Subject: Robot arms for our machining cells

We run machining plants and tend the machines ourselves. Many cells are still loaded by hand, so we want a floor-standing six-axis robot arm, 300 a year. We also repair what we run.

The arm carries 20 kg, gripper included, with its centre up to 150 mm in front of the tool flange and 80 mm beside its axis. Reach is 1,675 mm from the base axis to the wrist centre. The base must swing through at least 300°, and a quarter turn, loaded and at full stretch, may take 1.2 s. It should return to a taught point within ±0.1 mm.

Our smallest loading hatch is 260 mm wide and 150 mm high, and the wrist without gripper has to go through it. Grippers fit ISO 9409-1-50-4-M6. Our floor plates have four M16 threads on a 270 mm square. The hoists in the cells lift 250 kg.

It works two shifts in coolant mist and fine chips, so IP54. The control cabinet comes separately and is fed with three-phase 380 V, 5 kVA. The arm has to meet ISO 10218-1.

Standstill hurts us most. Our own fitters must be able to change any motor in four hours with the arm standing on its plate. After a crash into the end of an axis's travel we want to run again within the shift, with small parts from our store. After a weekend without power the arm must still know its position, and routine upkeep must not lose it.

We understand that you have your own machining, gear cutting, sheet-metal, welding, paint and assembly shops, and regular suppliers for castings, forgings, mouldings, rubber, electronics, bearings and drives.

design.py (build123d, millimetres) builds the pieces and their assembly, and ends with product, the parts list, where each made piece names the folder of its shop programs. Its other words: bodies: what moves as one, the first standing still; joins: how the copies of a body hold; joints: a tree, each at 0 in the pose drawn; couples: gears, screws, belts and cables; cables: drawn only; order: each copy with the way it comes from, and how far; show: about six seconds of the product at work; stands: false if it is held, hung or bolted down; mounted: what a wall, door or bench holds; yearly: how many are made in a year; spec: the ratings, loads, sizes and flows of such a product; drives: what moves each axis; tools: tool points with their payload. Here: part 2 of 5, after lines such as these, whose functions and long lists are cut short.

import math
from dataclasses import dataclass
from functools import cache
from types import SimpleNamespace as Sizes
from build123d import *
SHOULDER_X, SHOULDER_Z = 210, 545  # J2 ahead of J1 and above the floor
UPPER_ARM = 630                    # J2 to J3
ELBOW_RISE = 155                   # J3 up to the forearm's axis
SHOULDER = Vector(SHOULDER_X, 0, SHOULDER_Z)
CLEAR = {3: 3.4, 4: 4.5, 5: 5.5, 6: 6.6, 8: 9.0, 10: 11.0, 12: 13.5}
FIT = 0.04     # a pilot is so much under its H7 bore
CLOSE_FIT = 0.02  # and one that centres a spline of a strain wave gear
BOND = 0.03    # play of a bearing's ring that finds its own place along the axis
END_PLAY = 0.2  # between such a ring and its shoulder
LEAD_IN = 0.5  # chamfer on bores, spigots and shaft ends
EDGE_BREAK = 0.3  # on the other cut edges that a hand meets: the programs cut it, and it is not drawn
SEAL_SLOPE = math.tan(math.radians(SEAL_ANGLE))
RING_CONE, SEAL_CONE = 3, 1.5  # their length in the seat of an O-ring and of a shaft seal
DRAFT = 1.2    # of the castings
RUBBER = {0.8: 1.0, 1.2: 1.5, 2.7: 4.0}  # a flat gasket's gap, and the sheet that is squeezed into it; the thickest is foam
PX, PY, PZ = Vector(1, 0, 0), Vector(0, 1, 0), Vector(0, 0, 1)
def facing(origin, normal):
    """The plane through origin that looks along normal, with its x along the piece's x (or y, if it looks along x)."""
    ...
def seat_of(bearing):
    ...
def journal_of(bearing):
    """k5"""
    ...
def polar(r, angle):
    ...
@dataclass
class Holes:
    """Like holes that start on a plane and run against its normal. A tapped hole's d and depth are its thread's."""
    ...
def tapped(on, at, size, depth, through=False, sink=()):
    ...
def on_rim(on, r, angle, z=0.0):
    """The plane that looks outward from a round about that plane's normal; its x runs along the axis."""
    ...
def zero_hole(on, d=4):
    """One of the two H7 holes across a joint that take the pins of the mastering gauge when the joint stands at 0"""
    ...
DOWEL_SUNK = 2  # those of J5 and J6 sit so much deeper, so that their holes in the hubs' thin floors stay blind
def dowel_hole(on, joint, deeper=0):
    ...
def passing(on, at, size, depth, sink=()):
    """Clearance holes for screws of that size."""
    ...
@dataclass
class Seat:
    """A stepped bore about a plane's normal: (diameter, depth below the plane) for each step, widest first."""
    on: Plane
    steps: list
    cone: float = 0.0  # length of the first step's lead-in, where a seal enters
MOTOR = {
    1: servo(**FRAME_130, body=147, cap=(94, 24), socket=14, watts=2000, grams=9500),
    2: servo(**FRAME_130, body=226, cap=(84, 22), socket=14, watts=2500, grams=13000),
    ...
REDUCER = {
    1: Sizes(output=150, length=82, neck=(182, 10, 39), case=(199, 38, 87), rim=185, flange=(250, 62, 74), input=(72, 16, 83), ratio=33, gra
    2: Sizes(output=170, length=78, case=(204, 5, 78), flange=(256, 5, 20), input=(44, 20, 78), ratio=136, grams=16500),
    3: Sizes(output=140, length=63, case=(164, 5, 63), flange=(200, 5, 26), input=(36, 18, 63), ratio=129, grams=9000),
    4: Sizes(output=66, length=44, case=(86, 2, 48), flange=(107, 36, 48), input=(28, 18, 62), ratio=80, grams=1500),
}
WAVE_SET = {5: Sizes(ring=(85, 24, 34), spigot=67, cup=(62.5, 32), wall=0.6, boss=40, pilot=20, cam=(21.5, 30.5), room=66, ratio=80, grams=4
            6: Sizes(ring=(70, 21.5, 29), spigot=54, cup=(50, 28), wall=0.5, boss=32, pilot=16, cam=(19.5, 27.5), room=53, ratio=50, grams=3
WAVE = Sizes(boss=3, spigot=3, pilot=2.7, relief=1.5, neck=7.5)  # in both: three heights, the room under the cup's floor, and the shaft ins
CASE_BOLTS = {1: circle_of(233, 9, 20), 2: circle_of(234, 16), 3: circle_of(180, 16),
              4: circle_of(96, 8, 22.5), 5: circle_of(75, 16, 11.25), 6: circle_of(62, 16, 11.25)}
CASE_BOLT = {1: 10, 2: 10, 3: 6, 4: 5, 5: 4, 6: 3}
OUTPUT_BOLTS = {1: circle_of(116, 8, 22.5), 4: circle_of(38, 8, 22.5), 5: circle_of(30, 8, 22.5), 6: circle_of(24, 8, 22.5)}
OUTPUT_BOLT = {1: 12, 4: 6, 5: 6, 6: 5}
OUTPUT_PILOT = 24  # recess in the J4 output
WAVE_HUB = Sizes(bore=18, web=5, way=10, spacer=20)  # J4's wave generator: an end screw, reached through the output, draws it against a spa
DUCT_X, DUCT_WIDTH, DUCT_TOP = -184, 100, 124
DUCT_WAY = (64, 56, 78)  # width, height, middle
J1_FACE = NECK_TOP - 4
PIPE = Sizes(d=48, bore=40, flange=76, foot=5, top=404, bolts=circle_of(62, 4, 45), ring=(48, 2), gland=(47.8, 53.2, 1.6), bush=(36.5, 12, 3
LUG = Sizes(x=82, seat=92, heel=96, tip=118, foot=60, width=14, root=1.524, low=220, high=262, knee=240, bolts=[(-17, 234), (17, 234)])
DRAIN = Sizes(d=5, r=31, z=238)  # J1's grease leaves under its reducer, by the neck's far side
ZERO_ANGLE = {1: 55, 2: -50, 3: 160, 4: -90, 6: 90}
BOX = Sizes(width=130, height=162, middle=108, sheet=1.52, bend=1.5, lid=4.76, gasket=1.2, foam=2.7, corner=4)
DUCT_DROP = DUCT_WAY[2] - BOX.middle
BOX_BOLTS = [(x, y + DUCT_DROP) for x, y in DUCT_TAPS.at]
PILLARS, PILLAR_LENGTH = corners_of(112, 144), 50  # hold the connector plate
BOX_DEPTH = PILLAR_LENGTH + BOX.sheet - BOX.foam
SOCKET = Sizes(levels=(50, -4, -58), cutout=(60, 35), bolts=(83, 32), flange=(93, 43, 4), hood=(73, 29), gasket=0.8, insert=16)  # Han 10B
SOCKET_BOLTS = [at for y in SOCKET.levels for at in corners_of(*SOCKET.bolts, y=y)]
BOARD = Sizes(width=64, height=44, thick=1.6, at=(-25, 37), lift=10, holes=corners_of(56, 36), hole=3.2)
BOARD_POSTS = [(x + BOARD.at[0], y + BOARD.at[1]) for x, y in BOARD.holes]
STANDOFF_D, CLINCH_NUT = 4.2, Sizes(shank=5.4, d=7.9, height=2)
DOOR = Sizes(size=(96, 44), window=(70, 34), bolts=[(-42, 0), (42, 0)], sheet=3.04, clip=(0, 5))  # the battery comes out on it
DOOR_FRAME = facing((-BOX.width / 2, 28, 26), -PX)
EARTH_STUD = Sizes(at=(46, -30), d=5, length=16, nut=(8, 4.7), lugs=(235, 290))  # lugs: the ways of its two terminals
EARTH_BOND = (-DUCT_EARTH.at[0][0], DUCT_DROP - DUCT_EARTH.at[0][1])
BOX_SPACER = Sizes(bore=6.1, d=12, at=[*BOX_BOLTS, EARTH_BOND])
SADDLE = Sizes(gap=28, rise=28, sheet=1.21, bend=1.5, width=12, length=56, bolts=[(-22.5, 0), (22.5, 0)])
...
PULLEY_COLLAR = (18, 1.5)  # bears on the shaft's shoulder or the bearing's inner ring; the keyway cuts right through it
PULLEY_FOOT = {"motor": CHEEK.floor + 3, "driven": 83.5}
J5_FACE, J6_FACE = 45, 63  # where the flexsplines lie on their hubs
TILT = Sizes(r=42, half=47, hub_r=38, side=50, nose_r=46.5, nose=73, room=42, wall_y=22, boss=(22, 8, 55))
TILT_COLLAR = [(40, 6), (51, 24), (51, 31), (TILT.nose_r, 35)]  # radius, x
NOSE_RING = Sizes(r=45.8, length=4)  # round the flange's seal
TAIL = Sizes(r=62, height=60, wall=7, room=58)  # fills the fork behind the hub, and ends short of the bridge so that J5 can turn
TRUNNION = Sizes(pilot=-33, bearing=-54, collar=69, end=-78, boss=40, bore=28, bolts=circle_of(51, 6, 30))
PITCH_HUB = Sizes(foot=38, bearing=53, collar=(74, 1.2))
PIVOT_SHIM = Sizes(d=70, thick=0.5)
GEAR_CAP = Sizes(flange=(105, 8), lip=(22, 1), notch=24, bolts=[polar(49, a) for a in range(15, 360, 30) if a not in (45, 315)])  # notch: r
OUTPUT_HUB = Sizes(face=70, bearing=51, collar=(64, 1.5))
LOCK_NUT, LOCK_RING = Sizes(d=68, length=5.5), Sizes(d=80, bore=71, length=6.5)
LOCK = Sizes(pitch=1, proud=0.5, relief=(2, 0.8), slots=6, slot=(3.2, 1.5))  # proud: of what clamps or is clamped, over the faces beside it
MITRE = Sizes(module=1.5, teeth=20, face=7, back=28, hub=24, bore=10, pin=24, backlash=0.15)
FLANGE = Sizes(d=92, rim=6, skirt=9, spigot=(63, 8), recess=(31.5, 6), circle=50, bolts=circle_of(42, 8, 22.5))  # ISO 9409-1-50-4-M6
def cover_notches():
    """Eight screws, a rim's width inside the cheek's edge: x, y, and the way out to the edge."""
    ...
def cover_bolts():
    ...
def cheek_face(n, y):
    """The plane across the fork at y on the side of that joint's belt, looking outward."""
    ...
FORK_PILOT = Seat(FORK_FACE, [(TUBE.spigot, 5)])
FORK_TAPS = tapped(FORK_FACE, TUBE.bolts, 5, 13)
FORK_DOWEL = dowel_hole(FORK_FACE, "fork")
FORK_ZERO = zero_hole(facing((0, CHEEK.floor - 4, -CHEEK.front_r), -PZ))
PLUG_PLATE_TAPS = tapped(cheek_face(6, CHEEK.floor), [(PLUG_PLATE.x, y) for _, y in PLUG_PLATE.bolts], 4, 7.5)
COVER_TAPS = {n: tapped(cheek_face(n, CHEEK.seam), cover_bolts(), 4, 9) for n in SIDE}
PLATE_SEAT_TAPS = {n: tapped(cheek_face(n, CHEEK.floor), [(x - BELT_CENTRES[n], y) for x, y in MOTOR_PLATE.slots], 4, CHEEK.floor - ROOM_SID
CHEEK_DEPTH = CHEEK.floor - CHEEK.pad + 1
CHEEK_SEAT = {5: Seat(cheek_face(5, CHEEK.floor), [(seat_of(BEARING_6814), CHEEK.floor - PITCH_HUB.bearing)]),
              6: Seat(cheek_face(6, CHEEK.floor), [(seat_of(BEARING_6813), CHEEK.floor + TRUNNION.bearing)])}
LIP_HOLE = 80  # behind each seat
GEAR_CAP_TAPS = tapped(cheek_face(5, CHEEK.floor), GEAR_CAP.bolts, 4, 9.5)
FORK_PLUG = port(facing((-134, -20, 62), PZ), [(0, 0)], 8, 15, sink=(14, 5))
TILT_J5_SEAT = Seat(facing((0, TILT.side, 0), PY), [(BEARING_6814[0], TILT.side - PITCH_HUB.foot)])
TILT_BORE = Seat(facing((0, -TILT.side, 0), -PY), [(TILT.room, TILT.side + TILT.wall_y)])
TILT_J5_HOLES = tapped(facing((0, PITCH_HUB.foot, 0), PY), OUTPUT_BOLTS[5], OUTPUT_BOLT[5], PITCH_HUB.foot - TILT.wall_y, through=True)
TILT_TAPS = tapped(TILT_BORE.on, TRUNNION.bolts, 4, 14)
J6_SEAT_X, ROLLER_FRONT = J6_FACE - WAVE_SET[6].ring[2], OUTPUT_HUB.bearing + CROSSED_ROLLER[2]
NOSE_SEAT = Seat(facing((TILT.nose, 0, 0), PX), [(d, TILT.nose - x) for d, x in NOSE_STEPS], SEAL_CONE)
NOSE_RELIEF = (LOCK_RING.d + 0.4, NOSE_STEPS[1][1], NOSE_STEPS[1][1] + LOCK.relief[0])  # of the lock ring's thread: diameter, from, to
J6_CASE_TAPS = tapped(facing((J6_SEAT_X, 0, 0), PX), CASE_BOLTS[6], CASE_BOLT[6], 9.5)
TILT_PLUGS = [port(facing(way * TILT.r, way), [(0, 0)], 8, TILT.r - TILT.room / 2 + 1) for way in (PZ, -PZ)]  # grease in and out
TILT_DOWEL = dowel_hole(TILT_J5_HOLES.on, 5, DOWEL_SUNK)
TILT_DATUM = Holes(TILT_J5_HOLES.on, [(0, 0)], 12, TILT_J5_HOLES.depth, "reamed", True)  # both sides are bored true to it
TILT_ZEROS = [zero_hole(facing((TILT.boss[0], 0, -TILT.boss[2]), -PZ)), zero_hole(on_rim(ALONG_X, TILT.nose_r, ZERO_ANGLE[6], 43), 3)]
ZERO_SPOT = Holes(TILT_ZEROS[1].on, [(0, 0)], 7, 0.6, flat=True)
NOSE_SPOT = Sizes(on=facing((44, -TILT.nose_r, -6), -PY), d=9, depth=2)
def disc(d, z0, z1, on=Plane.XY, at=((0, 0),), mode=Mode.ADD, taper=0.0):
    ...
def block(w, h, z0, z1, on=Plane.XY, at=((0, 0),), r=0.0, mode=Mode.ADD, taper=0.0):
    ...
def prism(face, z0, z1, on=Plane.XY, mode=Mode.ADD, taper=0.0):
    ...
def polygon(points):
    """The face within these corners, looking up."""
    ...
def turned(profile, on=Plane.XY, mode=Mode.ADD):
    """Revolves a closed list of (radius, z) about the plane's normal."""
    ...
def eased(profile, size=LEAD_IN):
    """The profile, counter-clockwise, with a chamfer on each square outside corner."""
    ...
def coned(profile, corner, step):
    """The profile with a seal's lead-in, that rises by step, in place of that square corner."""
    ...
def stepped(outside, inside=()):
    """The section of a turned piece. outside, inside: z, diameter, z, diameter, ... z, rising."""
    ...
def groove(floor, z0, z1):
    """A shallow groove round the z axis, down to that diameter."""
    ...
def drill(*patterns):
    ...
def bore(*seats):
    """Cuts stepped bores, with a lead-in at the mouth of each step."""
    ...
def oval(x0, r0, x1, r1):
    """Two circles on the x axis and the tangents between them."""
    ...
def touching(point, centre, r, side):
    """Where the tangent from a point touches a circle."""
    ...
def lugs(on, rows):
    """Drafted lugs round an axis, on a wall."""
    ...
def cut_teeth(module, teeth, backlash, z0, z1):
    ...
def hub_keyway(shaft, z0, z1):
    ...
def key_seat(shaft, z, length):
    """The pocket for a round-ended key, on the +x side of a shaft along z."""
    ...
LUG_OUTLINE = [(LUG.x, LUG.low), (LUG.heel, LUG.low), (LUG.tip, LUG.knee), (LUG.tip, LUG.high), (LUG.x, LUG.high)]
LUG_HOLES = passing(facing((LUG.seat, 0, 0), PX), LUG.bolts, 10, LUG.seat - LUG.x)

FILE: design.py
def make_stop_lug():
    with BuildPart() as part:
        prism(polygon(LUG_OUTLINE), -LUG.foot / 2, LUG.foot / 2, Plane.XZ)
        block(LUG.foot, LUG.foot, LUG.low - 1, LUG.high + 1, r=LUG.root, mode=Mode.SUBTRACT,
              at=[(LUG.seat + LUG.foot / 2, side * (LUG.width + LUG.foot) / 2) for side in (1, -1)])
        drill(LUG_HOLES)
    return part.part


PIPE_ENDS = (0.3 - PIPE.gland[2], PIPE.top - J1_FACE + PIPE.foot)
PIPE_SECTION = eased(coned(stepped((PIPE_ENDS[0], PIPE.gland[0], 0, PIPE.flange - FIT, PIPE.foot, PIPE.d, PIPE_ENDS[1]), (PIPE_ENDS[0], PIPE.bore, PIPE_ENDS[1])),
                           (PIPE.d / 2, PIPE_ENDS[1]), LIP_STEP[PIPE_SEAL]), 1)
PIPE_HOLES = passing(facing((0, 0, PIPE.foot), PZ), PIPE.bolts, 4, PIPE.foot)
PIPE_DRAIN = Holes(PIPE_HOLES.on, [(0, DRAIN.r)], DRAIN.d, PIPE.foot, through=True)


def make_cable_pipe():
    with BuildPart() as part:
        turned(PIPE_SECTION)
        drill(PIPE_HOLES, PIPE_DRAIN)
    return part.part


def bent_strip(corners, sheet, bend, width, on):
    """A strip whose outer face runs through these corners, with the sheet to the left of its way."""
    points = [Vector(*p) for p in corners]
    lefts = [PZ.cross((b - a).normalized()) for a, b in zip(points, points[1:])]
    inner = [p + (a if a == b else a + b) * sheet for p, a, b in zip(points, [lefts[0], *lefts], [*lefts, lefts[-1]])]
    with BuildSketch(on) as section:
        add(polygon([tuple(p)[:2] for p in points + inner[::-1]]))
        for k in range(1, len(points) - 1):
            left_turn = lefts[k - 1].cross(lefts[k]).Z > 0
            for spot, outside in ((points[k], left_turn), (inner[k], not left_turn)):
                fillet(section.vertices().sort_by_distance(spot)[0], bend + sheet * outside)
    extrude(section.sketch, width / 2, both=True)


BOX_FLAT = [size - 2 * (BOX.sheet + BOX.bend) for size in (BOX.width, BOX.height)]
BOX_HOLES = [(CLEAR[6], BOX_BOLTS), (CLEAR[4], PILLARS), (STANDOFF_D, BOARD_POSTS), (EARTH_STUD.d, [EARTH_STUD.at]), (CLEAR[5], [EARTH_BOND])]


def make_box():
    with BuildPart() as part:
        for size, length, plane in ((BOX.width, BOX_FLAT[1], Plane.XZ), (BOX.height, BOX_FLAT[0], Plane.YZ)):
            bent_strip([(-size / 2, BOX_DEPTH), (-size / 2, 0), (size / 2, 0), (size / 2, BOX_DEPTH)], BOX.sheet, BOX.bend, length, plane)
        block(*DUCT_WAY[:2], -1, 3, at=[(0, DUCT_DROP)], r=12, mode=Mode.SUBTRACT)
        for d, spots in BOX_HOLES:
            disc(d, -1, 3, at=spots, mode=Mode.SUBTRACT)
        block(*DOOR.window, -3, 1, DOOR_FRAME, r=4, mode=Mode.SUBTRACT)
        disc(CLINCH_NUT.shank, -3, 1, DOOR_FRAME, DOOR.bolts, Mode.SUBTRACT)
    return part.part


def flat_piece(outline, thick):
    with BuildPart() as part:
        prism(outline, 0, thick)
    return part.part


def duct_gasket_outline():
    with BuildSketch() as outline:
        RectangleRounded(DUCT_WIDTH, 2 * (DUCT_TOP - DUCT_WAY[2]) - 2, 7)
        RectangleRounded(*DUCT_WAY[:2], 12, mode=Mode.SUBTRACT)
        with Locations([(x, y - DUCT_DROP) for x, y in BOX_SPACER.at]):
            Circle(BOX_SPACER.d / 2, mode=Mode.SUBTRACT)
    return outline.face()


def make_duct_gasket():
    return flat_piece(duct_gasket_outline(), RUBBER[BOX.gasket])


def lid_gasket_outline():
    with BuildSketch() as outline:
        RectangleRounded(BOX.width, BOX.height, BOX.corner)
        Rectangle(BOX.width - 9, BOX.height - 9, mode=Mode.SUBTRACT)
    return outline.face()


def make_lid_gasket():
    return flat_piece(lid_gasket_outline(), RUBBER[BOX.foam])


def door_outline(opening=False):
    with BuildSketch() as outline:
        RectangleRounded(*DOOR.size, 4)
        with Locations(DOOR.bolts):
            Circle(CLEAR[4] / 2, mode=Mode.SUBTRACT)
        if opening:
            RectangleRounded(*DOOR.window, 4, mode=Mode.SUBTRACT)
    return outline.face()


DOOR_TAP = tapped(facing((0, 0, 0), -PZ), [DOOR.clip], 3, DOOR.sheet, through=True)


def make_battery_door():
    with BuildPart() as part:
        prism(door_outline(), 0, DOOR.sheet)
        drill(DOOR_TAP)
    return part.part


def make_door_gasket():
    return flat_piece(door_outline(opening=True), RUBBER[BOX.gasket])


LID_TAPS = tapped(facing((0, 0, BOX.lid), PZ), SOCKET_BOLTS, 4, BOX.lid, through=True)


def lid_outline():
    with BuildSketch() as outline:
        RectangleRounded(BOX.width, BOX.height, BOX.corner)
        with Locations([(0, y) for y in SOCKET.levels]):
            RectangleRounded(*SOCKET.cutout, 2, mode=Mode.SUBTRACT)
        with Locations(PILLARS):
            Circle(CLEAR[4] / 2, mode=Mode.SUBTRACT)
    return outline.face()


def make_connector_plate():
    with BuildPart() as part:
        prism(lid_outline(), 0, BOX.lid)
        drill(LID_TAPS)
    return part.part


def make_battery_board():
    with BuildPart() as part:
        block(BOARD.width, BOARD.height, 0, BOARD.thick)
        disc(BOARD.hole, 0, BOARD.thick, at=BOARD.holes, mode=Mode.SUBTRACT)
    return part.part


def make_saddle():
    side, end = SADDLE.gap / 2, SADDLE.length / 2
    with BuildPart() as part:
        bent_strip([(-end, 0), (-side, 0), (-side, SADDLE.rise), (side, SADDLE.rise), (side, 0), (end, 0)], SADDLE.sheet, SADDLE.bend, SADDLE.width, Plane.XZ)
        disc(CLEAR[4], -1, 3, at=SADDLE.bolts, mode=Mode.SUBTRACT)
    return part.part


# ================================================================ turret
def upright_outline(rear_foot):
    """The side of the upright: from the deck along two tangents to the shoulder drum."""
    centre, front = (SHOULDER_X, SHOULDER_Z), WALL_FEET[1]
    r = DRUM.r - 2.4
    return polygon([rear_foot, (rear_foot[0], DECK.top - 8), (front[0] - 25, DECK.top - 8), (front[0] - 25, front[1]), front,
                    touching(front, centre, r, 1), centre, touching(rear_foot, centre, r, -1)])


@cache
def turret_skin():
    with BuildPart() as part:
        with BuildSketch(Plane.XY.offset(DECK.skirt)):
            Circle(DECK.r)
            Rectangle(-DECK.corner_x, DECK.r, align=Align.MAX)
        extrude(amount=DECK.top - DECK.skirt)
        fillet(part.faces().sort_by(Axis.Z)[-1].edges(), DECK.edge)
        block(MOTOR_PAD, MOTOR_PAD, DECK.skirt, DECK.pad, at=[J1_MOTOR_AT], r=6)
        disc(PIPE_BOSS, DECK.top - 1, DECK.pad)
        prism(upright_outline(WALL_FEET[0]), -WALL_Y - WALL_THICK, -WALL_Y, Plane.XZ)
        prism(upright_outline((WEB.far_x, WALL_FEET[0][1])), 2 - DRUM.back, 2 - DRUM.back + WEB.thick, Plane.XZ)
        foot, top = Vector(*WALL_FEET[1]), Vector(*touching(WALL_FEET[1], (SHOULDER_X, SHOULDER_Z), DRUM.r - 2.4, 1))
        inward = PZ.cross((top - foot).normalized()) * WEB.thick
        prism(polygon([tuple(p)[:2] for p in (foot, top, top + inward, foot + inward)]), 3 - DRUM.back, -WALL_Y - 1, Plane.XZ)
        with BuildPart() as drum:
            disc(2 * DRUM.r, 0, WALL_Y - DRUM.back, WALL_FACE, taper=DRAFT)
            fillet(drum.edges().filter_by(GeomType.CIRCLE).sort_by(Axis.Y)[-1], 6)
        block(MOTOR_PAD + 3, MOTOR_PAD + 3, DRUM.back - DRUM.motor - 1, 0, J2_MOTOR_FACE, r=11, taper=DRAFT)
        lugs(WALL_FACE, J2_LUGS)
        block(*DOG_BOSS.size, DECK.low, DECK.low + DOG_BOSS.height, at=[(DOG_BOSS.x, 0)], r=4)
        with BuildSketch(Plane((WALL_FEET[0][0] + 6, WALL_Y, DECK.top), x_dir=PY, z_dir=PX)) as blend:  # from the deck into the wall
            with Locations((1, -1)):
                Rectangle(DECK.edge, DECK.edge, align=(Align.MAX, Align.MIN))
            with Locations((0.3 - DECK.edge, DECK.edge - 0.3)):
                Circle(DECK.edge, mode=Mode.SUBTRACT)
        extrude(blend.sketch, WALL_FEET[1][0])
        disc(WALL_POCKET.d, -WALL_Y, -WALL_Y - WALL_POCKET.depth, Plane.XZ, [WALL_POCKET.at], Mode.SUBTRACT, 2)
    return part.part


@cache
def gear_room():
    """The hollow of the deck, where the J1 gears run."""
    r, mouth, boss = DECK.room_r, REDUCER[1].case[0] / 2 - 3, GEAR_BEARING_SEAT.on.origin.Z
    with BuildPart() as part:
        turned([(0, DECK.low - 1), (mouth, DECK.low - 1), (mouth, DECK.room_low), (r - 4, DECK.room_low), (r, DECK.room_low + 4), (r, DECK.room_top - 4),
                (r - 4, DECK.room_top), (52, DECK.room_top), (48, boss), (27, boss), (27, DECK.pad + 1), (0, DECK.pad + 1)])
        disc(58, J1_SEAT_Z + 8, DECK.room_top - 2, at=[J1_MOTOR_AT])
        disc(DRUM.tower_bore, DECK.room_low + 1, DECK.pad + 1, at=[J1_MOTOR_AT])
    return part.part


@cache
def drum_room():
    r, back, tower, mouth, lip = DRUM.room_r, DRUM.back - DRUM.wall, DRUM.tower_room / 2, DRUM.tower_bore / 2, DRUM.motor - DRUM.lip
    with BuildPart() as part:
        turned([(0, WALL_Y - 1), (99, WALL_Y - 1), (99, DRUM.ring), (r - 5, DRUM.ring), (r, DRUM.ring + 5), (r, back - 3), (r - 3, back),
                (tower + 4, back), (tower, back + 4), (tower, lip + mouth - tower), (mouth, lip), (mouth, DRUM.motor + 1), (0, DRUM.motor + 1)], facing(SHOULDER, PY))
        block(DRUM.tower_room - 1, DRUM.tower_room - 1, back - 1, DRUM.motor - DRUM.boss, facing(SHOULDER, PY), r=6)
    return part.part


TURRET_HOLES = [J1_CASE_TAPS, J1_MOTOR_TAPS, J2_CASE_TAPS, J2_MOTOR_TAPS, DECK_SIDE_TAPS, DECK_PLUG, DRUM_PLUGS, DOG_TAPS, TURRET_EARTH,
                *DRUM_SADDLE_TAPS, *TURRET_CLIP_TAPS, *WALL_TAPS, *TURRET_ZEROS]


def make_turret():
    with BuildPart() as part:
        add(turret_skin())
        add([gear_room(), drum_room()], mode=Mode.SUBTRACT)
        disc(SPOT_FACE[1], DECK.low - 1, J1_SEAT_Z, mode=Mode.SUBTRACT)
        disc(SPOT_FACE[2], 0, J2_SEAT_DEPTH + 1, J2_SEAT.on, mode=Mode.SUBTRACT)
        bore(J1_SEAT, GEAR_BEARING_SEAT, PIPE_SEAL_SEAT, J1_MOTOR_SEAT, J2_SEAT, J2_MOTOR_SEAT)
        drill(*TURRET_HOLES)
    return part.part


def tip_circle(module, teeth):
    return module * (teeth + 2)


GEAR_TOP = J1_GEARS.low + J1_GEARS.face
CENTRE_GEAR_SECTION = eased(stepped(
    (GEAR_FOOT - 3, GEAR_SPIGOT - FIT, GEAR_FOOT, 90, J1_GEARS.low, tip_circle(J1_GEARS.module, J1_GEARS.wheel), GEAR_TOP, 65,
     GEAR_HUB - BEARING_6812[2], journal_of(BEARING_6812), GEAR_HUB), (GEAR_FOOT - 3, GEAR_BORE, GEAR_HUB)))
GEAR_HOLES = passing(facing((0, 0, GEAR_TOP), PZ), GEAR_BOLTS, 5, GEAR_TOP - GEAR_FOOT, sink=(9.5, 6))


def make_centre_gear():
    with BuildPart() as part:
        turned(CENTRE_GEAR_SECTION)
        cut_teeth(J1_GEARS.module, J1_GEARS.wheel, J1_GEARS.backlash, J1_GEARS.low - 1, GEAR_TOP + 1)
        drill(GEAR_HOLES)
    return part.part


J1_PINION_END, J1_PINION_TOP = -MOTOR[1].reach - 1, -MOTOR[1].spigot - 1
J1_PINION_FACE = J1_GEARS.face + 4
J1_PINION_SECTION = eased(stepped((J1_PINION_END, tip_circle(J1_GEARS.module, J1_GEARS.pinion), J1_PINION_END + J1_PINION_FACE, 38, J1_PINION_TOP),
                                  (J1_PINION_END, MOTOR[1].shaft, J1_PINION_TOP)))


def make_j1_pinion():
    with BuildPart() as part:
        turned(J1_PINION_SECTION)
        cut_teeth(J1_GEARS.module, J1_GEARS.pinion, J1_GEARS.backlash, J1_PINION_END - 1, J1_PINION_END + J1_PINION_FACE + 1)
        hub_keyway(MOTOR[1].shaft, J1_PINION_END, J1_PINION_TOP)
    return part.part


def pinion_section(n):
    p, m = PINION[n], MOTOR[n]
    return eased(stepped((p.tip, tip_circle(p.module, p.teeth), p.tip + p.face, p.stem, p.neck, p.hub, p.top), (p.tip, CLEAR[m.tap], -m.reach, m.shaft, p.top)))


def keyway_end(n):
    return -MOTOR[n].reach + KEYWAY_RELIEF.width


def keyway_relief(n):
    return MOTOR[n].shaft + 2 * KEYWAY_RELIEF.depth, -MOTOR[n].reach, keyway_end(n)


def input_pinion(n):
    p = PINION[n]
    with BuildPart() as part:
        turned(pinion_section(n))
        cut_teeth(p.module, p.teeth, PINION_BACKLASH, p.tip - 1, p.tip + p.face + 1)
        disc(*keyway_relief(n), mode=Mode.SUBTRACT)
        hub_keyway(MOTOR[n].shaft, keyway_end(n), p.top)
    return part.part


def make_j2_pinion():
    return input_pinion(2)


def make_j3_pinion():
    return input_pinion(3)


def washer_outline(d, hole):
    with BuildSketch() as outline:
        Circle(d / 2)
        Circle(hole / 2, mode=Mode.SUBTRACT)
    return outline.face()


PINION_WASHER = (32, CLEAR[6], 4.76)  # spans the pinion's bore, under a button head that clears the gear room's floor


def make_pinion_washer():
    return flat_piece(washer_outline(*PINION_WASHER[:2]), PINION_WASHER[2])


# J1's stop: the dog's finger meets a pad of the lug at 170.5 degrees. The pad cushions a slow touch. From full speed, 470 J, the soft-annealed finger
# bends at 23 kN through 20 mm (11 degrees of J1) and is then renewed; the lug and the four M10 bear twice that force.
# The dog's frame has z downward from the deck and y toward the J1 axis.
DOG_HOLES = passing(facing((0, 0, DOG.foot[2]), PZ), DOG.bolts, 10, DOG.foot[2])


def dog_front():
    width, _, thick = DOG.foot
    half = [(width / 2, 0), (width / 2, thick), (DOG.root / 2 + 0.5, thick), (DOG.tip / 2, DOG.knee), (DOG.tip / 2, DOG.height)]
    with BuildSketch() as outline:
        add(polygon([(side * x, z) for side in (1, -1) for x, z in half[::side]]))
        fillet([v for v in outline.vertices() if abs(v.X) < DOG.root and v.Y < DOG.height - 1], DOG.fillet)
    return outline.face()


def dog_side():
    _, depth, thick = DOG.foot
    with BuildSketch() as outline:
        add(polygon([(-depth / 2, 0), (depth / 2, 0), (depth / 2, thick), (DOG.nose[1], DOG.knee), (DOG.nose[1], DOG.height), (DOG.nose[0], DOG.height), (-depth / 2, thick + 4)]))
        fillet(outline.vertices().sort_by_distance((depth / 2, thick, 0))[0], 10)
    return outline.face()


def make_stop_dog():
    with BuildPart() as part:
        prism(dog_side(), -DOG.foot[0], DOG.foot[0], Plane.YZ)
        prism(dog_front(), -DOG.height, DOG.height, Plane.XZ, Mode.INTERSECT)
        drill(DOG_HOLES)
    return part.part


# ================================================================ upper arm
def arm_body(side, skin, z0):
    """The arm's tapered beam, less a wall at its sides and under its outer face. Both ends fall away toward their tips."""
    with BuildPart() as part:
        prism(oval(0, ARM.low_r - side, UPPER_ARM, ARM.high_r - side), z0, 130, taper=DRAFT)
        split(bisect_by=ARM_OUTSIDE.offset(-skin), keep=Keep.BOTTOM)
        fillet(part.faces().sort_by(Axis.Z)[-1].edges(), ARM.edge - skin)
        with BuildSketch(Plane.XZ.shift_origin((0, 0, -1.2 * skin))):
            add(polygon([*ARM_LOW_CUT, (ARM_LOW_CUT[1][0], 140), (ARM_LOW_CUT[0][0], 140)]))
            with BuildLine():
                ThreePointArc(*ARM_HIGH_CUT)
                Polyline(ARM_HIGH_CUT[2], (ARM_HIGH_CUT[2][0], 140), (ARM_HIGH_CUT[0][0], 140), ARM_HIGH_CUT[0])
            make_face()
        extrude(amount=ARM.low_r + 10, both=True, mode=Mode.SUBTRACT)
    return part.part


def dog_seat(n, stock=0.0):
    block(*(size + 4 for size in ARM_DOG[n].foot), -DOG_PLATE.seat - 1, stock, DOG_FRAME[n], on_foot(n, 0), r=4, taper=5)


@cache
def arm_skin():
    with BuildPart() as part:
        add(arm_body(0, 0, 0))
        disc(2 * ARM.boss_r, 0, ARM.boss, ARM_INSIDE, taper=2)
        for n in ARM_DOG:
            dog_seat(n)
    return part.part


@cache
def arm_room():
    with BuildPart() as part:
        add(arm_body(ARM.side, ARM.skin, ARM.skin))
        block(200, 200, 0, HUB_PLATEAU[1], at=[(HUB_PLATEAU[0] + 100, 0)], mode=Mode.SUBTRACT)
        for n, dog in ARM_DOG.items():  # a rib behind each dog's seat
            block(*dog.foot, 0, -DOG_PLATE.seat - ARM.skin - DOG_PLATE.rib, DOG_FRAME[n], on_foot(n, 0), 8, Mode.SUBTRACT, 2)
        for h in HUB.values():
            disc(2 * h.opening, h.floor + 10, 135, at=[(h.x, 0)])
        disc(HUB[3].spot + 2 * HUB_BEVEL, HUB_PLATEAU[1] + 1, HUB_PLATEAU[1] - HUB_BEVEL, at=[(HUB[3].x, 0)], taper=45)
    return part.part

ARM_HOLES = [*ARM_DOG_TAPS, *ARM_DOG_DOWELS, CONDUIT_TAPS, ARM_EARTH, *HUB_PLUGS, *HUB_TAPS, *ARM_ZEROS]


def make_upper_arm():
    with BuildPart() as part:
        add(arm_skin())
        add(arm_room(), mode=Mode.SUBTRACT)
        for n, h in HUB.items():
            disc(h.spot, h.floor, HUB_PLATEAU[1] + 1, at=[(h.x, 0)], mode=Mode.SUBTRACT)
            bore(HUB_PILOT[n])
            drill(*hub_holes(n))
        drill(*PLATE_TAPS, INNER_TAPS, *ARM_HOLES)
    return part.part


def dog_flank(n):
    """The two ends of the head's flank: at the tip and at the shoulder."""
    dog, nose = ARM_DOG[n], DOG_PLATE.nose
    return (dog.tip, dog.head / 2 - nose * math.tan(math.radians(DOG_PLATE.flank))), (dog.tip + nose, dog.head / 2)


def arm_dog_outline(n):
    dog = ARM_DOG[n]
    (root, width), (length, span) = dog.root, dog.foot
    half = [*dog_flank(n), (dog.neck[0], dog.neck[1] / 2), (root, width / 2), (root, span / 2), (root + length, span / 2)]
    with BuildSketch() as outline:
        add(polygon([(x, side * y) for side in (1, -1) for x, y in half[::side]]))
        fillet([v for v in outline.vertices() if v.X > dog.neck[0] - 1], DOG.fillet)
    return outline.face()


def arm_dog_holes(n):
    """For the screws, and for the dowels, which are drawn out through the dog."""
    p, top, dowels = DOG_PLATE, facing((0, 0, DOG_PLATE.thick), PZ), on_foot(n, ARM_DOG[n].dowels)
    return (passing(top, on_foot(n, ARM_DOG[n].bolts), 8, p.thick, p.sink),
            Holes(top, dowels, p.dowel[0] + DOG_SLIP, p.thick, "reamed", True))


def arm_dog(n):
    with BuildPart() as part:
        prism(arm_dog_outline(n), 0, DOG_PLATE.thick)
        drill(*arm_dog_holes(n))
    return part.part


def make_j2_stop_dog():
    return arm_dog(2)


def make_j3_stop_dog():
    return arm_dog(3)


# ================================================================ elbow
def elbow_web_outline(wall):
    """The J3 drum and the web that rises from it to the barrel."""
    rear, front = HOUSING.web[0] + wall, HOUSING.web[1] - wall
    with BuildSketch() as outline:
        with Locations((0, -ELBOW_RISE)):
            Circle(HOUSING.drum_r - wall)
        add(polygon([(rear, -ELBOW_RISE), (front, -ELBOW_RISE), (front, -2), (rear, -2)]))
        fillet([v for v in outline.vertices() if -ELBOW_RISE < v.Y < -40 and v.X < 0], 30)
    return outline.face()


@cache
def elbow_skin():
    h = HOUSING
    with BuildPart() as part:
        turned([(0, h.shoulder), (h.r, h.shoulder + 2), (h.r, h.collar - 0.5), (h.collar_r, h.collar), (h.collar_r, h.front), (0, h.front)], ALONG_X)
        fillet(part.edges().filter_by(GeomType.CIRCLE).sort_by(Axis.X)[0], 8)
        turned([(0, h.rear), (h.neck_r, h.rear), (h.neck_r + 1, h.shoulder + 4), (0, h.shoulder + 4)], ALONG_X)
        prism(elbow_web_outline(0), 0, -h.near + 0.2, Plane.XZ, taper=DRAFT)
        prism(elbow_web_outline(0), 0, -h.far, Plane.XZ, taper=5)
        block(h.tower, h.tower, h.far - h.motor - 1, 0, J3_MOTOR_FACE, r=8, taper=2)
        for x in RIBS:
            for way in (90, -90):
                prism(oval(0, RIB_R + 1.3, RIB_SPAN / 2, RIB_R), 30, h.top, Plane((x, 0, 0)).rotated((0, 0, way)))
        for way in (1, -1):
            block(HATCH.length + 2, 20, 0, way * (HATCH.width / 2 + 1), Plane.XZ, [(HATCH.x, HATCH.z - 10)])
        block(SIDE_COVER.length + 3, SIDE_COVER.width + 3, -SIDE_DEPTH, 0, SIDE_FACE, r=6, taper=DRAFT)
        for length, taper in ((SADDLE_PAD.length, DRAFT), (1 - h.far, 5)):
            block(12, SADDLE_PAD.width, 0, length, PAD_FRAME, [(SADDLE_PAD.r - 6, 0)], r=3, taper=taper)
        lugs(J3_WALL, J3_LUGS)
    return part.part


@cache
def barrel_room():
    h, r = HOUSING, HOUSING.r - HOUSING.wall
    with BuildPart() as part:
        turned([(0, h.rear - 1), (40, h.rear - 1), (40, h.rear + REAR_WALL), (r - 8, h.rear + REAR_WALL), (r, h.rear + REAR_WALL + 8), (r, h.collar - 6),
                (67, h.collar - 1), (67, h.front + 1), (0, h.front + 1)], ALONG_X)
    return part.part


@cache
def elbow_drum_room():
    h = HOUSING
    with BuildPart() as part:
        prism(elbow_web_outline(h.wall + 1), h.wall - h.far, -h.ring, Plane.XZ, taper=2 * DRAFT)  # the wall grows toward the ring that feeds it
        disc(2 * h.r + 1, h.rear, h.front, ALONG_X, mode=Mode.SUBTRACT)
        disc(16, 0, -14, ELBOW_EARTH.on, mode=Mode.SUBTRACT, taper=5)
        disc(REDUCER[3].case[0] - 6, h.near - h.ring - 1, 1, J3_WALL)
        disc(REDUCER[3].case[0] + 3, h.near - h.ring - 18, h.near - h.ring - 0.5, J3_WALL)
        disc(MOTOR[3].pilot - 6, -h.motor - 2, 1, J3_MOTOR_FACE)
    return part.part


ELBOW_HOLES = [J3_CASE_TAPS, J3_MOTOR_TAPS, J4_CASE_TAPS, RIB_TAPS, HATCH_TAPS, WEB_TAPS, SIDE_TAPS, J3_PLUGS, ELBOW_EARTH, *ELBOW_SADDLE_TAPS, *ELBOW_ZEROS]


def make_elbow_housing():
    with BuildPart() as part:
        add(elbow_skin())
        add([barrel_room(), elbow_drum_room()], mode=Mode.SUBTRACT)
        disc(SPOT_FACE[3], 0, J3_SEAT_DEPTH + 1, J3_SEAT.on, mode=Mode.SUBTRACT)
        bore(J3_SEAT, J3_MOTOR_SEAT, J4_SEAT, ROLL_SEAT)
        block(*HATCH.opening, -17, 1, HATCH_FACE, r=7, mode=Mode.SUBTRACT)
        block(*SIDE_COVER.opening, -SIDE_DEPTH, 1, SIDE_FACE, r=7, mode=Mode.SUBTRACT)
        drill(GUIDE_TAPS, *ELBOW_HOLES)
    return part.part


def hatch_outline(opening=False):
    with BuildSketch() as outline:
        RectangleRounded(HATCH.length, HATCH.width, 3)
        with Locations(HATCH_BOLTS):
            Circle(CLEAR[3] / 2, mode=Mode.SUBTRACT)
        if opening:
            RectangleRounded(*HATCH.opening, 7, mode=Mode.SUBTRACT)
    return outline.face()


def make_hatch_cover():
    return flat_piece(hatch_outline(), HATCH.sheet)


def make_hatch_gasket():
    return flat_piece(hatch_outline(opening=True), RUBBER[HATCH.gasket])


SIDE_OUTSIDE = facing((0, 0, SIDE_COVER.sheet), PZ)
SIDE_SOCKET_TAPS = tapped(SIDE_OUTSIDE, [(x + u, y + v) for x, y in WRIST_SOCKET.at for u, v in WRIST_SOCKET.bolts], 3, SIDE_COVER.sheet, through=True)
SIDE_POST_TAP = tapped(SIDE_OUTSIDE, [(COIL.x - P_CLIP.screw - SIDE_COVER.x, SIDE_COVER.z)], 4, SIDE_COVER.sheet, through=True)


def side_cover_outline(opening=False):
    with BuildSketch() as outline:
        RectangleRounded(SIDE_COVER.length, SIDE_COVER.width, 5)
        with Locations(SIDE_BOLTS):
            Circle(2.4, mode=Mode.SUBTRACT)
        if opening:
            RectangleRounded(*SIDE_COVER.opening, 7, mode=Mode.SUBTRACT)
        else:
            with Locations(WRIST_SOCKET.at):
                Circle(WRIST_SOCKET.hole / 2, mode=Mode.SUBTRACT)
    return outline.face()


def make_side_cover():
    with BuildPart() as part:
        prism(side_cover_outline(), 0, SIDE_COVER.sheet)
        drill(SIDE_SOCKET_TAPS, SIDE_POST_TAP)
    return part.part


def make_side_gasket():
    return flat_piece(side_cover_outline(opening=True), RUBBER[HATCH.gasket])


GUIDE_FOOT = HOUSING.rear + REAR_WALL
GUIDE_HOLES = passing(facing((0, 0, GUIDE_FOOT + GUIDE.floor), PZ), GUIDE.bolts, 4, GUIDE.floor)
GUIDE_FOOT_R = GUIDE.d / 2 - (GUIDE.front - GUIDE_FOOT - GUIDE.corner) * math.tan(math.radians(GUIDE.draft))


def cup_corners(part):
    """Both edges of the cone between the guide's floor and its wall."""
    return [e for e in part.edges().filter_by(GeomType.CIRCLE) if e.radius > GUIDE_FOOT_R - GUIDE.corner - 1 and e.arc_center.Z < GUIDE_FOOT + 2 * GUIDE.corner]


@cache
def guide_room():
    g, hole, floor = GUIDE, REDUCER[4].case[0] / 2 + 0.4, GUIDE_FOOT + GUIDE.floor
    with BuildPart() as part:
        turned([(0, GUIDE_FOOT), (hole, GUIDE_FOOT), (hole, floor), (GUIDE_FOOT_R - g.corner, floor), (GUIDE_FOOT_R - g.wall, floor + g.corner - g.wall),
                (g.d / 2 - g.wall, g.front - 3), (g.d / 2 - g.wall / 2, g.front), (0, g.front)])
        fillet(cup_corners(part), 2)
        disc(CLEAR[4], GUIDE_FOOT, floor, at=g.bolts)
    return part.part


@cache
def guide_notch():
    x0, x1, z0, z1 = GUIDE.notch
    with BuildPart() as part:
        block(z1 - z0, x1 - x0, 48, GUIDE.d, ALONG_X, [((z0 + z1) / 2, (x0 + x1) / 2)], 6, taper=-1)
    return part.part


def make_coil_guide():
    """A cup along z that lines the barrel. The J4 unit's case centres it, and the coil comes in by its notch."""
    g = GUIDE
    with BuildPart() as part:
        turned([(0, GUIDE_FOOT), (GUIDE_FOOT_R - g.corner, GUIDE_FOOT), (GUIDE_FOOT_R, GUIDE_FOOT + g.corner), (g.d / 2, g.front), (0, g.front)])
        fillet(cup_corners(part), 2 + g.wall)
        add([guide_room(), guide_notch()], mode=Mode.SUBTRACT)
    return part.part


SPACER_ENDS = (CAP_X - J4_FACE + REDUCER[4].input[2], -MOTOR[4].spigot)  # along the motor's shaft: the wave generator's hub, the shoulder
SPACER_SECTION = eased(stepped((SPACER_ENDS[0], WAVE_HUB.spacer, SPACER_ENDS[1]), (SPACER_ENDS[0], MOTOR[4].shaft + 0.1, SPACER_ENDS[1])), 0.3)


def make_hub_spacer():
    with BuildPart() as part:
        turned(SPACER_SECTION)
    return part.part


CAP_FLOOR = HOUSING.rear - (REDUCER[4].flange[2] - REDUCER[4].flange[1]) - CAP_X
CAP_SECTION = eased(stepped((0, CAP.d, CAP.length), (0, MOTOR[4].pilot, 16, CAP.bore, CAP_FLOOR, REDUCER[4].flange[0], CAP.length)), 0.8)
CAP_HOLES = passing(facing((0, 0, 0), -PZ), CASE_BOLTS[4], 5, CAP_FLOOR, sink=CAP.sink)
CAP_TAPS = tapped(CAP_HOLES.on, MOTOR[4].bolts, 4, 11)


def make_rear_cap():
    with BuildPart() as part:
        turned(CAP_SECTION)
        drill(CAP_HOLES, CAP_TAPS)
    return part.part


# ================================================================ forearm
ROLL_SHOULDER = ROLL_BEARING_X + BEARING_6018[2]  # the inner ring has the turning load, and is pressed against it
ROLL_SECTION = eased(coned(stepped(
    (J4_FACE - 2, OUTPUT_PILOT - FIT, J4_FACE, ROLL.d, ROLL.hub, journal_of(BEARING_6018), ROLL_SHOULDER, ROLL_SEAL[0], ROLL.flange,
     2 * HOUSING.collar_r, ROLL.face, ROLL.spigot - FIT, ROLL.face + 4), (J4_FACE - 2, 0, J4_FACE + ROLL.foot, ROLL.seat, J4_FACE + ROLL.foot + 2, ROLL.bore, ROLL.face + 4)),
    (ROLL_SEAL[0] / 2, ROLL_SHOULDER), LIP_STEP[ROLL_SEAL]))
CIRCLIP_GROOVE = (CIRCLIP.groove, ROLL_BEARING_X - CIRCLIP.width, ROLL_BEARING_X)
ROLL_FOOT_HOLES = passing(facing((0, 0, J4_FACE), -PZ), OUTPUT_BOLTS[4], 6, ROLL.foot)
ROLL_TAPS = tapped(facing((0, 0, ROLL.face), PZ), DOME_BOLTS, 6, ROLL.face - ROLL.flange, through=True)
ROLL_WINDOW = Plane((0, ROLL.d / 2, ROLL.window[0]), x_dir=PZ, z_dir=PY)
ROLL_DOWELS = [dowel_hole(ROLL_FOOT_HOLES.on, 4), dowel_hole(ROLL_TAPS.on, "dome")]
ROLL_ZERO = zero_hole(on_rim(Plane.XY, HOUSING.collar_r, ZERO_ANGLE[4], (ROLL.flange + ROLL.face) / 2))
ROLL_CLIP = on_rim(Plane.XY, ROLL.d / 2, 0, COIL_END)  # holds the coil's turning end
ROLL_CLIP_TAP = tapped(ROLL_CLIP, [(P_CLIP.screw, 0)], 4, (ROLL.d - ROLL.bore) / 2, through=True)


def make_roll_shaft():
    with BuildPart() as part:
        turned(ROLL_SECTION)
        groove(*CIRCLIP_GROOVE)
        block(*ROLL.window[1:], -12, 1, ROLL_WINDOW, r=10, mode=Mode.SUBTRACT)
        drill(ROLL_FOOT_HOLES, ROLL_TAPS, *ROLL_DOWELS, ROLL_ZERO, ROLL_CLIP_TAP)
    return part.part


@cache
def tube_skin():
    with BuildPart() as part:
        with BuildSketch():
            with BuildLine():
                Polyline(FRONT_FLARE[-1], (TUBE.front - LEAD_IN, TUBE.front_r), (TUBE.front, TUBE.front_r - LEAD_IN), (TUBE.front, 0), (ROLL.face, 0), (ROLL.face, HOUSING.collar_r),
                         (DOME_RIM, HOUSING.collar_r), DOME[0])
                Spline(*DOME, tangents=[(1, -0.05), (1, -0.012)])
                Line(DOME[-1], FRONT_FLARE[0])
                Spline(*FRONT_FLARE, tangents=[(1, -0.008), (1, 0.7)])
            make_face()
        revolve(axis=Axis.X)
        with BuildSketch(TUBE_HOLES.on):
            with PolarLocations(math.hypot(*TUBE.bolts[0]) + 10, len(TUBE.bolts), 22.5):
                SlotCenterToCenter(20, TUBE_POCKET)
        extrude(amount=30, mode=Mode.SUBTRACT)
    return part.part


TUBE_RECESS = Seat(facing((ROLL.face, 0, 0), -PX), [(ROLL.spigot, 5)])
TUBE_DOWELS = [dowel_hole(TUBE_RECESS.on, "dome"), dowel_hole(facing((TUBE.front, 0, 0), PX), "fork")]


def make_forearm_tube():
    with BuildPart() as part:
        add(tube_skin())
        turned(eased(stepped((TUBE.front - 2, TUBE.spigot - FIT, TUBE.front + 4))), ALONG_X)
        turned([(0, TUBE_ROOM[0][1]), *TUBE_ROOM, (0, TUBE_ROOM[-1][1])], ALONG_X, Mode.SUBTRACT)
        bore(TUBE_RECESS)
        drill(DOME_HOLES, TUBE_HOLES, *TUBE_DOWELS)
    return part.part


def cheek_outline(inset=0.0):
    return oval(CHEEK.rear, CHEEK.rear_r - inset, 0, CHEEK.front_r - inset)


@cache
def belt_room_outline(inset=0.0):
    """The inside of a cheek's rim, with a boss at each cover screw."""
    boss = CHEEK.boss_r + inset
    with BuildSketch() as outline:
        add(cheek_outline(CHEEK.rim + inset))
        with Locations(cover_bolts()):
            Circle(boss, mode=Mode.SUBTRACT)
        fillet([v for v in outline.vertices() if any(abs(math.dist((v.X, v.Y), p) - boss) < 0.01 for p in cover_bolts())], 6.5 - inset)
    return outline.face()


def across_fork(sections):
    """Ovals from one cheek to the other."""
    rows = [(-y, *sizes) for y, *sizes in sections[:0:-1]] + sections
    return [Plane.XZ.offset(y).location * oval(CHEEK.rear, rear, x, front) for y, rear, x, front in rows]


@cache
def fork_skin():
    with BuildPart() as part:
        prism(cheek_outline(), CHEEK.inner, CHEEK.seam, Plane.XZ)
        fillet(part.faces().sort_by(Axis.Y)[-1].edges(), CHEEK.edge)
        disc(2 * CHEEK.pad_r, CHEEK.pad, CHEEK.inner + 1, Plane.XZ)
        mirror(about=Plane.XZ)
        loft(across_fork(BRIDGE))
        with BuildSketch():
            with BuildLine():
                ThreePointArc(*BULB)
                Polyline(BULB[2], (BULB[2][0], 0), (FORK_REAR, 0), BULB[0])
            make_face()
        revolve(axis=Axis.X)
    return part.part


@cache
def motor_room():
    with BuildPart() as part:
        loft(across_fork(MOTOR_ROOM))
        fillet(part.edges().filter_by(lambda e: abs(e.center().Y) > ROOM_SIDE - 1), 4)
        turned([(0, FORK_REAR - 1), (30, FORK_REAR - 1), (30, FORK_REAR + 18), (50, FORK_REAR + 20), (55, FORK_REAR + 32), (55, -178), (0, -178)], ALONG_X)
        disc(22, 0, -FORK_PLUG.depth, FORK_PLUG.on, mode=Mode.SUBTRACT, taper=10)
    return part.part


def window_outline():
    with BuildSketch() as outline:
        with Locations(((WINDOW[0] + WINDOW[1]) / 2, 0)):
            RectangleRounded(WINDOW[1] - WINDOW[0], *WINDOW[2:])
    return outline.face()


def make_fork():
    with BuildPart() as part:
        add(fork_skin())
        add(motor_room(), mode=Mode.SUBTRACT)
        for n in SIDE:
            prism(belt_room_outline(), 0, CHEEK.seam, cheek_face(n, CHEEK.floor), Mode.SUBTRACT)
            prism(window_outline(), ROOM_SIDE - CHEEK.floor - 4.5, 1, cheek_face(n, CHEEK.floor), Mode.SUBTRACT)
            bore(CHEEK_SEAT[n])
            disc(LIP_HOLE, -CHEEK_DEPTH, 0, cheek_face(n, CHEEK.floor), mode=Mode.SUBTRACT)
            drill(COVER_TAPS[n], PLATE_SEAT_TAPS[n])
        bore(FORK_PILOT)
        drill(FORK_TAPS, FORK_DOWEL, FORK_ZERO, GEAR_CAP_TAPS, PLUG_PLATE_TAPS, FORK_PLUG)
    return part.part


def cover_body(wall, z0):
    with BuildPart() as part:
        prism(cheek_outline(wall), z0, COVER.height - wall, taper=2)
        fillet(part.faces().sort_by(Axis.Z)[-1].edges(), COVER.edge - wall)
    return part.part


@cache
def cover_room():
    with BuildPart() as part:
        add(cover_body(COVER.wall, -3))
        disc(2 * CHEEK.boss_r, -4, COVER.height, at=cover_bolts(), mode=Mode.SUBTRACT, taper=-2)
    return part.part


@cache
def cover_skin():
    x0, r0, x1, r1 = COVER.panel
    with BuildPart() as part:
        add(cover_body(0, 0))
        with BuildSketch(Plane.XY.offset(COVER.height - COVER.panel_depth)) as panel:
            with Locations((x0, 0)):
                Circle(r0)
            with Locations(((x0 + x1) / 2, 0)):
                SlotCenterToCenter(x1 - x0, 2 * r1)
            fillet([v for v in panel.vertices() if x0 < v.X < x0 + r0], 25)
        extrude(amount=2, taper=-20, mode=Mode.SUBTRACT)
    return part.part


COVER_HOLES = passing(facing((0, 0, COVER.seat), PZ), cover_bolts(), 4, COVER.seat)


def make_wrist_cover():
    with BuildPart() as part:
        add(cover_skin())
        add(cover_room(), mode=Mode.SUBTRACT)
        with BuildSketch(COVER_HOLES.on):
            for x, y, angle in cover_notches():
                with Locations(Pos(x, y) * Rot(0, 0, angle) * Pos(CHEEK.rim, 0)):
                    SlotCenterToCenter(2 * CHEEK.rim, COVER.notch)
        extrude(amount=COVER.height, mode=Mode.SUBTRACT)
        drill(COVER_HOLES)
    return part.part


def cover_gasket_outline():
    with BuildSketch() as outline:
        add(cheek_outline())
        add(belt_room_outline(), mode=Mode.SUBTRACT)
        with Locations(cover_bolts()):
            Circle(CLEAR[4] / 2, mode=Mode.SUBTRACT)
    return outline.face()


def make_cover_gasket():
    return flat_piece(cover_gasket_outline(), RUBBER[COVER.gasket])


PLATE_MOTOR_TAPS = tapped(facing((0, 0, MOTOR_PLATE.sheet), PZ), MOTOR[5].bolts, 4, MOTOR_PLATE.sheet, through=True)


def motor_plate_outline():
    x0, x1, height = MOTOR_PLATE.tab
    with BuildSketch() as outline:
        RectangleRounded(MOTOR[5].frame, MOTOR[5].frame + 2, 8)
        with Locations(((x0 + x1) / 2, 0)):
            RectangleRounded(x1 - x0, height + 2, 3)
        Circle(MOTOR[5].pilot / 2 + 0.15, mode=Mode.SUBTRACT)
        with Locations(MOTOR_PLATE.slots):
            SlotCenterToCenter(MOTOR_PLATE.travel, 4.8, mode=Mode.SUBTRACT)
    return outline.face()


def make_motor_plate():
    with BuildPart() as part:
        prism(motor_plate_outline(), 0, MOTOR_PLATE.sheet)
        drill(PLATE_MOTOR_TAPS)
    return part.part


def plug_plate_outline():
    with BuildSketch() as outline:
        RectangleRounded(*PLUG_PLATE.bar, 2)
        RectangleRounded(*PLUG_PLATE.stem, 2)
        RectangleRounded(*PLUG_PLATE.slot, 0.5, mode=Mode.SUBTRACT)
        with Locations(PLUG_PLATE.bolts):
            Circle(CLEAR[4] / 2, mode=Mode.SUBTRACT)
    return outline.face()


def make_plug_plate():
    return flat_piece(plug_plate_outline(), PLUG_PLATE.sheet)


def pulley_section(kind):
    foot = PULLEY_FOOT[kind]
    return eased(stepped((foot, PULLEY_COLLAR[0], foot + PULLEY_COLLAR[1], PULLEY.hub, PULLEY.start - 1.5, PULLEY.flange, PULLEY.start, PULLEY.d, PULLEY.end), (foot, MOTOR[5].shaft, PULLEY.end)), 0.3)


def pulley(kind):
    width, depth = PULLEY.groove
    with BuildPart() as part:
        turned(pulley_section(kind))
        with BuildSketch(Plane.XY.offset(PULLEY.start + 0.3)):
            with PolarLocations(PULLEY.d / 2 - depth + width, PULLEY.teeth):
                SlotCenterToCenter(width, width)
        extrude(amount=PULLEY.end - PULLEY.start, mode=Mode.SUBTRACT)
        hub_keyway(MOTOR[5].shaft, PULLEY_FOOT[kind], PULLEY.end)
    return part.part


def make_motor_pulley():
    return pulley("motor")


def make_driven_pulley():
    return pulley("driven")


CLAMP_SECTION = stepped((-PULLEY_CLAMP.pilot, MOTOR[5].shaft - 0.1, 0, PULLEY.flange, PULLEY_CLAMP.rim, PULLEY_CLAMP.boss, PULLEY_CLAMP.thick),
                        (-PULLEY_CLAMP.pilot, CLEAR[5], PULLEY_CLAMP.thick))


def make_pulley_flange():
    with BuildPart() as part:
        turned(CLAMP_SECTION)
        chamfer(part.edges().filter_by(GeomType.CIRCLE).group_by(SortBy.RADIUS)[-1], LEAD_IN)
    return part.part


# ================================================================ wrist
@cache
def tilt_skin():
    t, ring = TILT, TILT.nose - NOSE_RING.length
    with BuildPart() as part:
        turned([(0, 0), (TILT_COLLAR[0][0], 0), *TILT_COLLAR, (t.nose_r, ring), (NOSE_RING.r, ring), (NOSE_RING.r, t.nose), (0, t.nose)], ALONG_X)
        block(3 * t.nose, 2 * t.half, -t.nose, t.nose, mode=Mode.INTERSECT)
        turned([(0, -t.side), (t.hub_r, -t.side), (t.hub_r, -t.half), (t.r, -t.half), (t.r, t.half), (t.hub_r, t.half), (t.hub_r, t.side), (0, t.side)], Plane.XZ)
        with BuildPart():
            half = [(0, t.half - 1), (t.r - 2, t.half - 1), (TAIL.r - 3, t.half - 3), (TAIL.r, t.half - 6)]
            turned([(r, side * y) for side in (1, -1) for r, y in half[::side]], Plane.XZ)
            block(t.nose, 3 * t.half, -TAIL.height / 2, TAIL.height / 2, at=[(-t.nose / 2, 0)], mode=Mode.INTERSECT)
        disc(2 * t.boss[1] + 2, t.r - 4, t.boss[2], facing((t.boss[0], 0, 0), -PZ), taper=4)  # takes the mastering gauge
    return part.part


@cache
def tail_room():
    """Opens into the mitre gears' room"""
    with BuildPart() as part:
        disc(2 * (TAIL.r - TAIL.wall), -TAIL.room / 2, TAIL.room / 2, Plane.XZ)
        block(TAIL.r, TAIL.height - 2 * TAIL.wall, -TAIL.room, TAIL.room, Plane.XZ, [(-9 - TAIL.r / 2, 0)], 6, Mode.INTERSECT)
        fillet(part.edges().filter_by(lambda e: e.center().X < -45), 3)
        disc(TILT.room + 4, -TILT.side, -TILT.wall_y, Plane.XZ, mode=Mode.SUBTRACT)  # the boss of the pitch hub's screws
    return part.part


def make_tilting_body():
    with BuildPart() as part:
        add(tilt_skin())
        add(tail_room(), mode=Mode.SUBTRACT)
        bore(TILT_J5_SEAT, TILT_BORE, NOSE_SEAT)
        disc(*NOSE_RELIEF, ALONG_X, mode=Mode.SUBTRACT)
        disc(NOSE_SPOT.d, -NOSE_SPOT.depth, 1, NOSE_SPOT.on, mode=Mode.SUBTRACT)
        drill(TILT_J5_HOLES, TILT_DOWEL, TILT_DATUM, TILT_TAPS, J6_CASE_TAPS, *TILT_PLUGS, *TILT_ZEROS, ZERO_SPOT)
    return part.part


# The trunnion and the cross shaft lie along z, which is the wrist's -y.
CROSS_BEARINGS = (-TRUNNION.pilot + 1, PULLEY_FOOT["driven"] - BEARING_6002[2])
CROSS_SEAT = BEARING_6002[1] + BOND
CROSS_LAND = CROSS_BEARINGS[0] + BEARING_6002[2]  # where the shaft's land for the seal begins
SHIM_SEAT, TRUNNION_TOP = BEARING_6813[2] - TRUNNION.bearing, PULLEY_FOOT["driven"] - 1

TRUNNION_SECTION = eased(coned(stepped(
    (-TRUNNION.pilot, TILT.room - FIT, TILT.side, BEARING_6813[0] - BOND, SHIM_SEAT + PIVOT_SHIM.thick, TRUNNION.collar, -TRUNNION.end, TRUNNION.boss, TRUNNION_TOP),
    (-TRUNNION.pilot, CROSS_SEAT, CROSS_LAND, TRUNNION.bore, CROSS_BEARINGS[1] - END_PLAY, CROSS_SEAT, TRUNNION_TOP)), (TRUNNION.bore / 2, CROSS_LAND), SEAL_CONE * SEAL_SLOPE))
TRUNNION_HOLES = passing(facing((0, 0, -TRUNNION.end), PZ), TRUNNION.bolts, 4, -TRUNNION.end - TILT.side)


def make_trunnion():
    with BuildPart() as part:
        turned(TRUNNION_SECTION)
        drill(TRUNNION_HOLES)
    return part.part


SHAFT_END = CHEEK.floor + MOTOR[5].reach
PULLEY_KEY = (SHAFT_END - 8, 12)  # middle, length
CROSS_SECTION = eased(coned(stepped((MITRE.back - 14, MITRE.bore - 0.02, MITRE.back, journal_of(BEARING_6002), CROSS_LAND, CROSS_SEAL[0], CROSS_BEARINGS[1],
                                     journal_of(BEARING_6002), PULLEY_FOOT["driven"] - 0.5, MOTOR[5].shaft - 0.02, SHAFT_END)),
                            (CROSS_SEAL[0] / 2, CROSS_LAND), LIP_STEP[CROSS_SEAL]), 0.4)
CROSS_TAP = tapped(facing((0, 0, SHAFT_END), PZ), [(0, 0)], 5, 13)
CROSS_PIN_HOLE = Holes(facing((MITRE.bore / 2, 0, MITRE.pin), PX), [(0, 0)], 3, MITRE.bore, "reamed", True)


def make_cross_shaft():
    with BuildPart() as part:
        turned(CROSS_SECTION)
        key_seat(MOTOR[5].shaft, *PULLEY_KEY)
        drill(CROSS_TAP, CROSS_PIN_HOLE)
    return part.part


# The pitch hub and the gear cap lie along z, which is the wrist's y; the output hub and its locks lie along the tool's axis.
CUP_FACE = {5: facing((0, 0, J5_FACE), PZ), 6: facing((0, 0, J6_FACE), -PZ)}
TIP_SEAT = {n: Seat(on.offset(WAVE.pilot), [(BEARING_686[1] + BOND, BEARING_686[2] + END_PLAY)]) for n, on in CUP_FACE.items()}
TIP_ROOM = {n: Holes(seat.on, [(0, 0)], 10, BEARING_686[2] + 1, flat=True) for n, seat in TIP_SEAT.items()}  # clears the inner ring


def cup_seat(n):
    """Boss and pilot for a flexspline, and in them the seat of the bearing on its wave generator's tip."""
    disc(WAVE_SET[n].boss, -WAVE.relief, 0, CUP_FACE[n])
    turned(eased(stepped((-WAVE.relief, WAVE_SET[n].pilot - CLOSE_FIT, WAVE.pilot)), EDGE_BREAK), CUP_FACE[n])
    bore(TIP_SEAT[n])
    drill(TIP_ROOM[n])


PITCH_COLLAR = PITCH_HUB.bearing + BEARING_6814[2]
PITCH_HUB_TOP = PITCH_COLLAR + PITCH_HUB.collar[1]
PITCH_HUB_SECTION = eased(stepped((PITCH_HUB.foot, BEARING_6814[0] - BOND, PITCH_COLLAR, PITCH_HUB.collar[0], PITCH_HUB_TOP),
                                  (PITCH_HUB.foot, 0, J5_FACE - WAVE.relief, WAVE_SET[5].room, PITCH_HUB_TOP)))
PITCH_HUB_HOLES = passing(facing((0, 0, PITCH_HUB.foot), -PZ), OUTPUT_BOLTS[5], OUTPUT_BOLT[5], J5_FACE - PITCH_HUB.foot)
PITCH_HUB_DOWEL = dowel_hole(PITCH_HUB_HOLES.on, 5, -DOWEL_SUNK)


def make_pitch_hub():
    with BuildPart() as part:
        turned(PITCH_HUB_SECTION)
        cup_seat(5)
        drill(PITCH_HUB_HOLES, PITCH_HUB_DOWEL)
    return part.part


GEAR_CAP_ENDS, GEAR_CAP_FLOOR = (PITCH_COLLAR + END_PLAY, PULLEY_FOOT["driven"] + GEAR_CAP.lip[1]), J5_FACE + WAVE_SET[5].ring[2]
GEAR_CAP_HOLES = passing(facing((0, 0, CHEEK.floor + GEAR_CAP.flange[1]), PZ), GEAR_CAP.bolts, 4, GEAR_CAP.flange[1])
GEAR_CAP_SECTION = eased(stepped(
    (GEAR_CAP_ENDS[0], seat_of(BEARING_6814) - FIT, CHEEK.floor, GEAR_CAP.flange[0], CHEEK.floor + GEAR_CAP.flange[1], BEARING_6814[1], GEAR_CAP_ENDS[1]),
    (GEAR_CAP_ENDS[0], WAVE_SET[5].ring[0], GEAR_CAP_FLOOR, BEARING_6802[1] + BOND, PULLEY_FOOT["driven"], GEAR_CAP.lip[0], GEAR_CAP_ENDS[1])))
GEAR_CAP_NOTCHES = [polar(CHEEK.front_r, angle) for x, _, angle in cover_notches() if x > 0]
J5_CASE_TAPS = tapped(facing((0, 0, GEAR_CAP_ENDS[1]), PZ), CASE_BOLTS[5], CASE_BOLT[5], GEAR_CAP_ENDS[1] - GEAR_CAP_FLOOR, through=True)


def make_gear_cap():
    with BuildPart() as part:
        turned(GEAR_CAP_SECTION)
        disc(GEAR_CAP.notch, *GEAR_CAP_ENDS, at=GEAR_CAP_NOTCHES, mode=Mode.SUBTRACT)
        drill(GEAR_CAP_HOLES, J5_CASE_TAPS)
    return part.part


OUTPUT_HUB_END = OUTPUT_HUB.bearing - LOCK_NUT.length
OUTPUT_HUB_SECTION = eased(stepped(
    (OUTPUT_HUB_END, CROSSED_ROLLER[0], ROLLER_FRONT, OUTPUT_HUB.collar[0], ROLLER_FRONT + OUTPUT_HUB.collar[1], CROSSED_ROLLER[0] - FIT, OUTPUT_HUB.face),
    (OUTPUT_HUB_END, WAVE_SET[6].room, J6_FACE + WAVE.relief, 0, OUTPUT_HUB.face)))
HUB_RELIEF = (CROSSED_ROLLER[0] - 2 * LOCK.relief[1], OUTPUT_HUB.bearing + LOCK.proud - LOCK.relief[0], OUTPUT_HUB.bearing + LOCK.proud)
FLANGE_SEAT = facing((0, 0, OUTPUT_HUB.face), PZ)
CUP_TAPS = tapped(FLANGE_SEAT, OUTPUT_BOLTS[6], OUTPUT_BOLT[6], OUTPUT_HUB.face - J6_FACE, through=True)
FLANGE_TAPS = tapped(FLANGE_SEAT, FLANGE.bolts, 4, OUTPUT_HUB.face - J6_FACE - WAVE.relief, through=True)
OUTPUT_HUB_DOWEL = dowel_hole(FLANGE_SEAT, 6, -DOWEL_SUNK)


def make_output_hub():
    with BuildPart() as part:
        turned(OUTPUT_HUB_SECTION)
        groove(*HUB_RELIEF)
        cup_seat(6)
        drill(CUP_TAPS, FLANGE_TAPS, OUTPUT_HUB_DOWEL)
    return part.part


LOCK_NUT_SECTION = eased(stepped((OUTPUT_HUB_END, LOCK_NUT.d, OUTPUT_HUB.bearing - LOCK.proud, OUTPUT_HUB.collar[0], OUTPUT_HUB.bearing),
                                 (OUTPUT_HUB_END, CROSSED_ROLLER[0], OUTPUT_HUB.bearing)), EDGE_BREAK)
LOCK_RING_END = ROLLER_FRONT + LOCK_RING.length
LOCK_RING_SECTION = eased(stepped((ROLLER_FRONT, LOCK_RING.d, LOCK_RING_END), (ROLLER_FRONT, LOCK_RING.bore, LOCK_RING_END)))
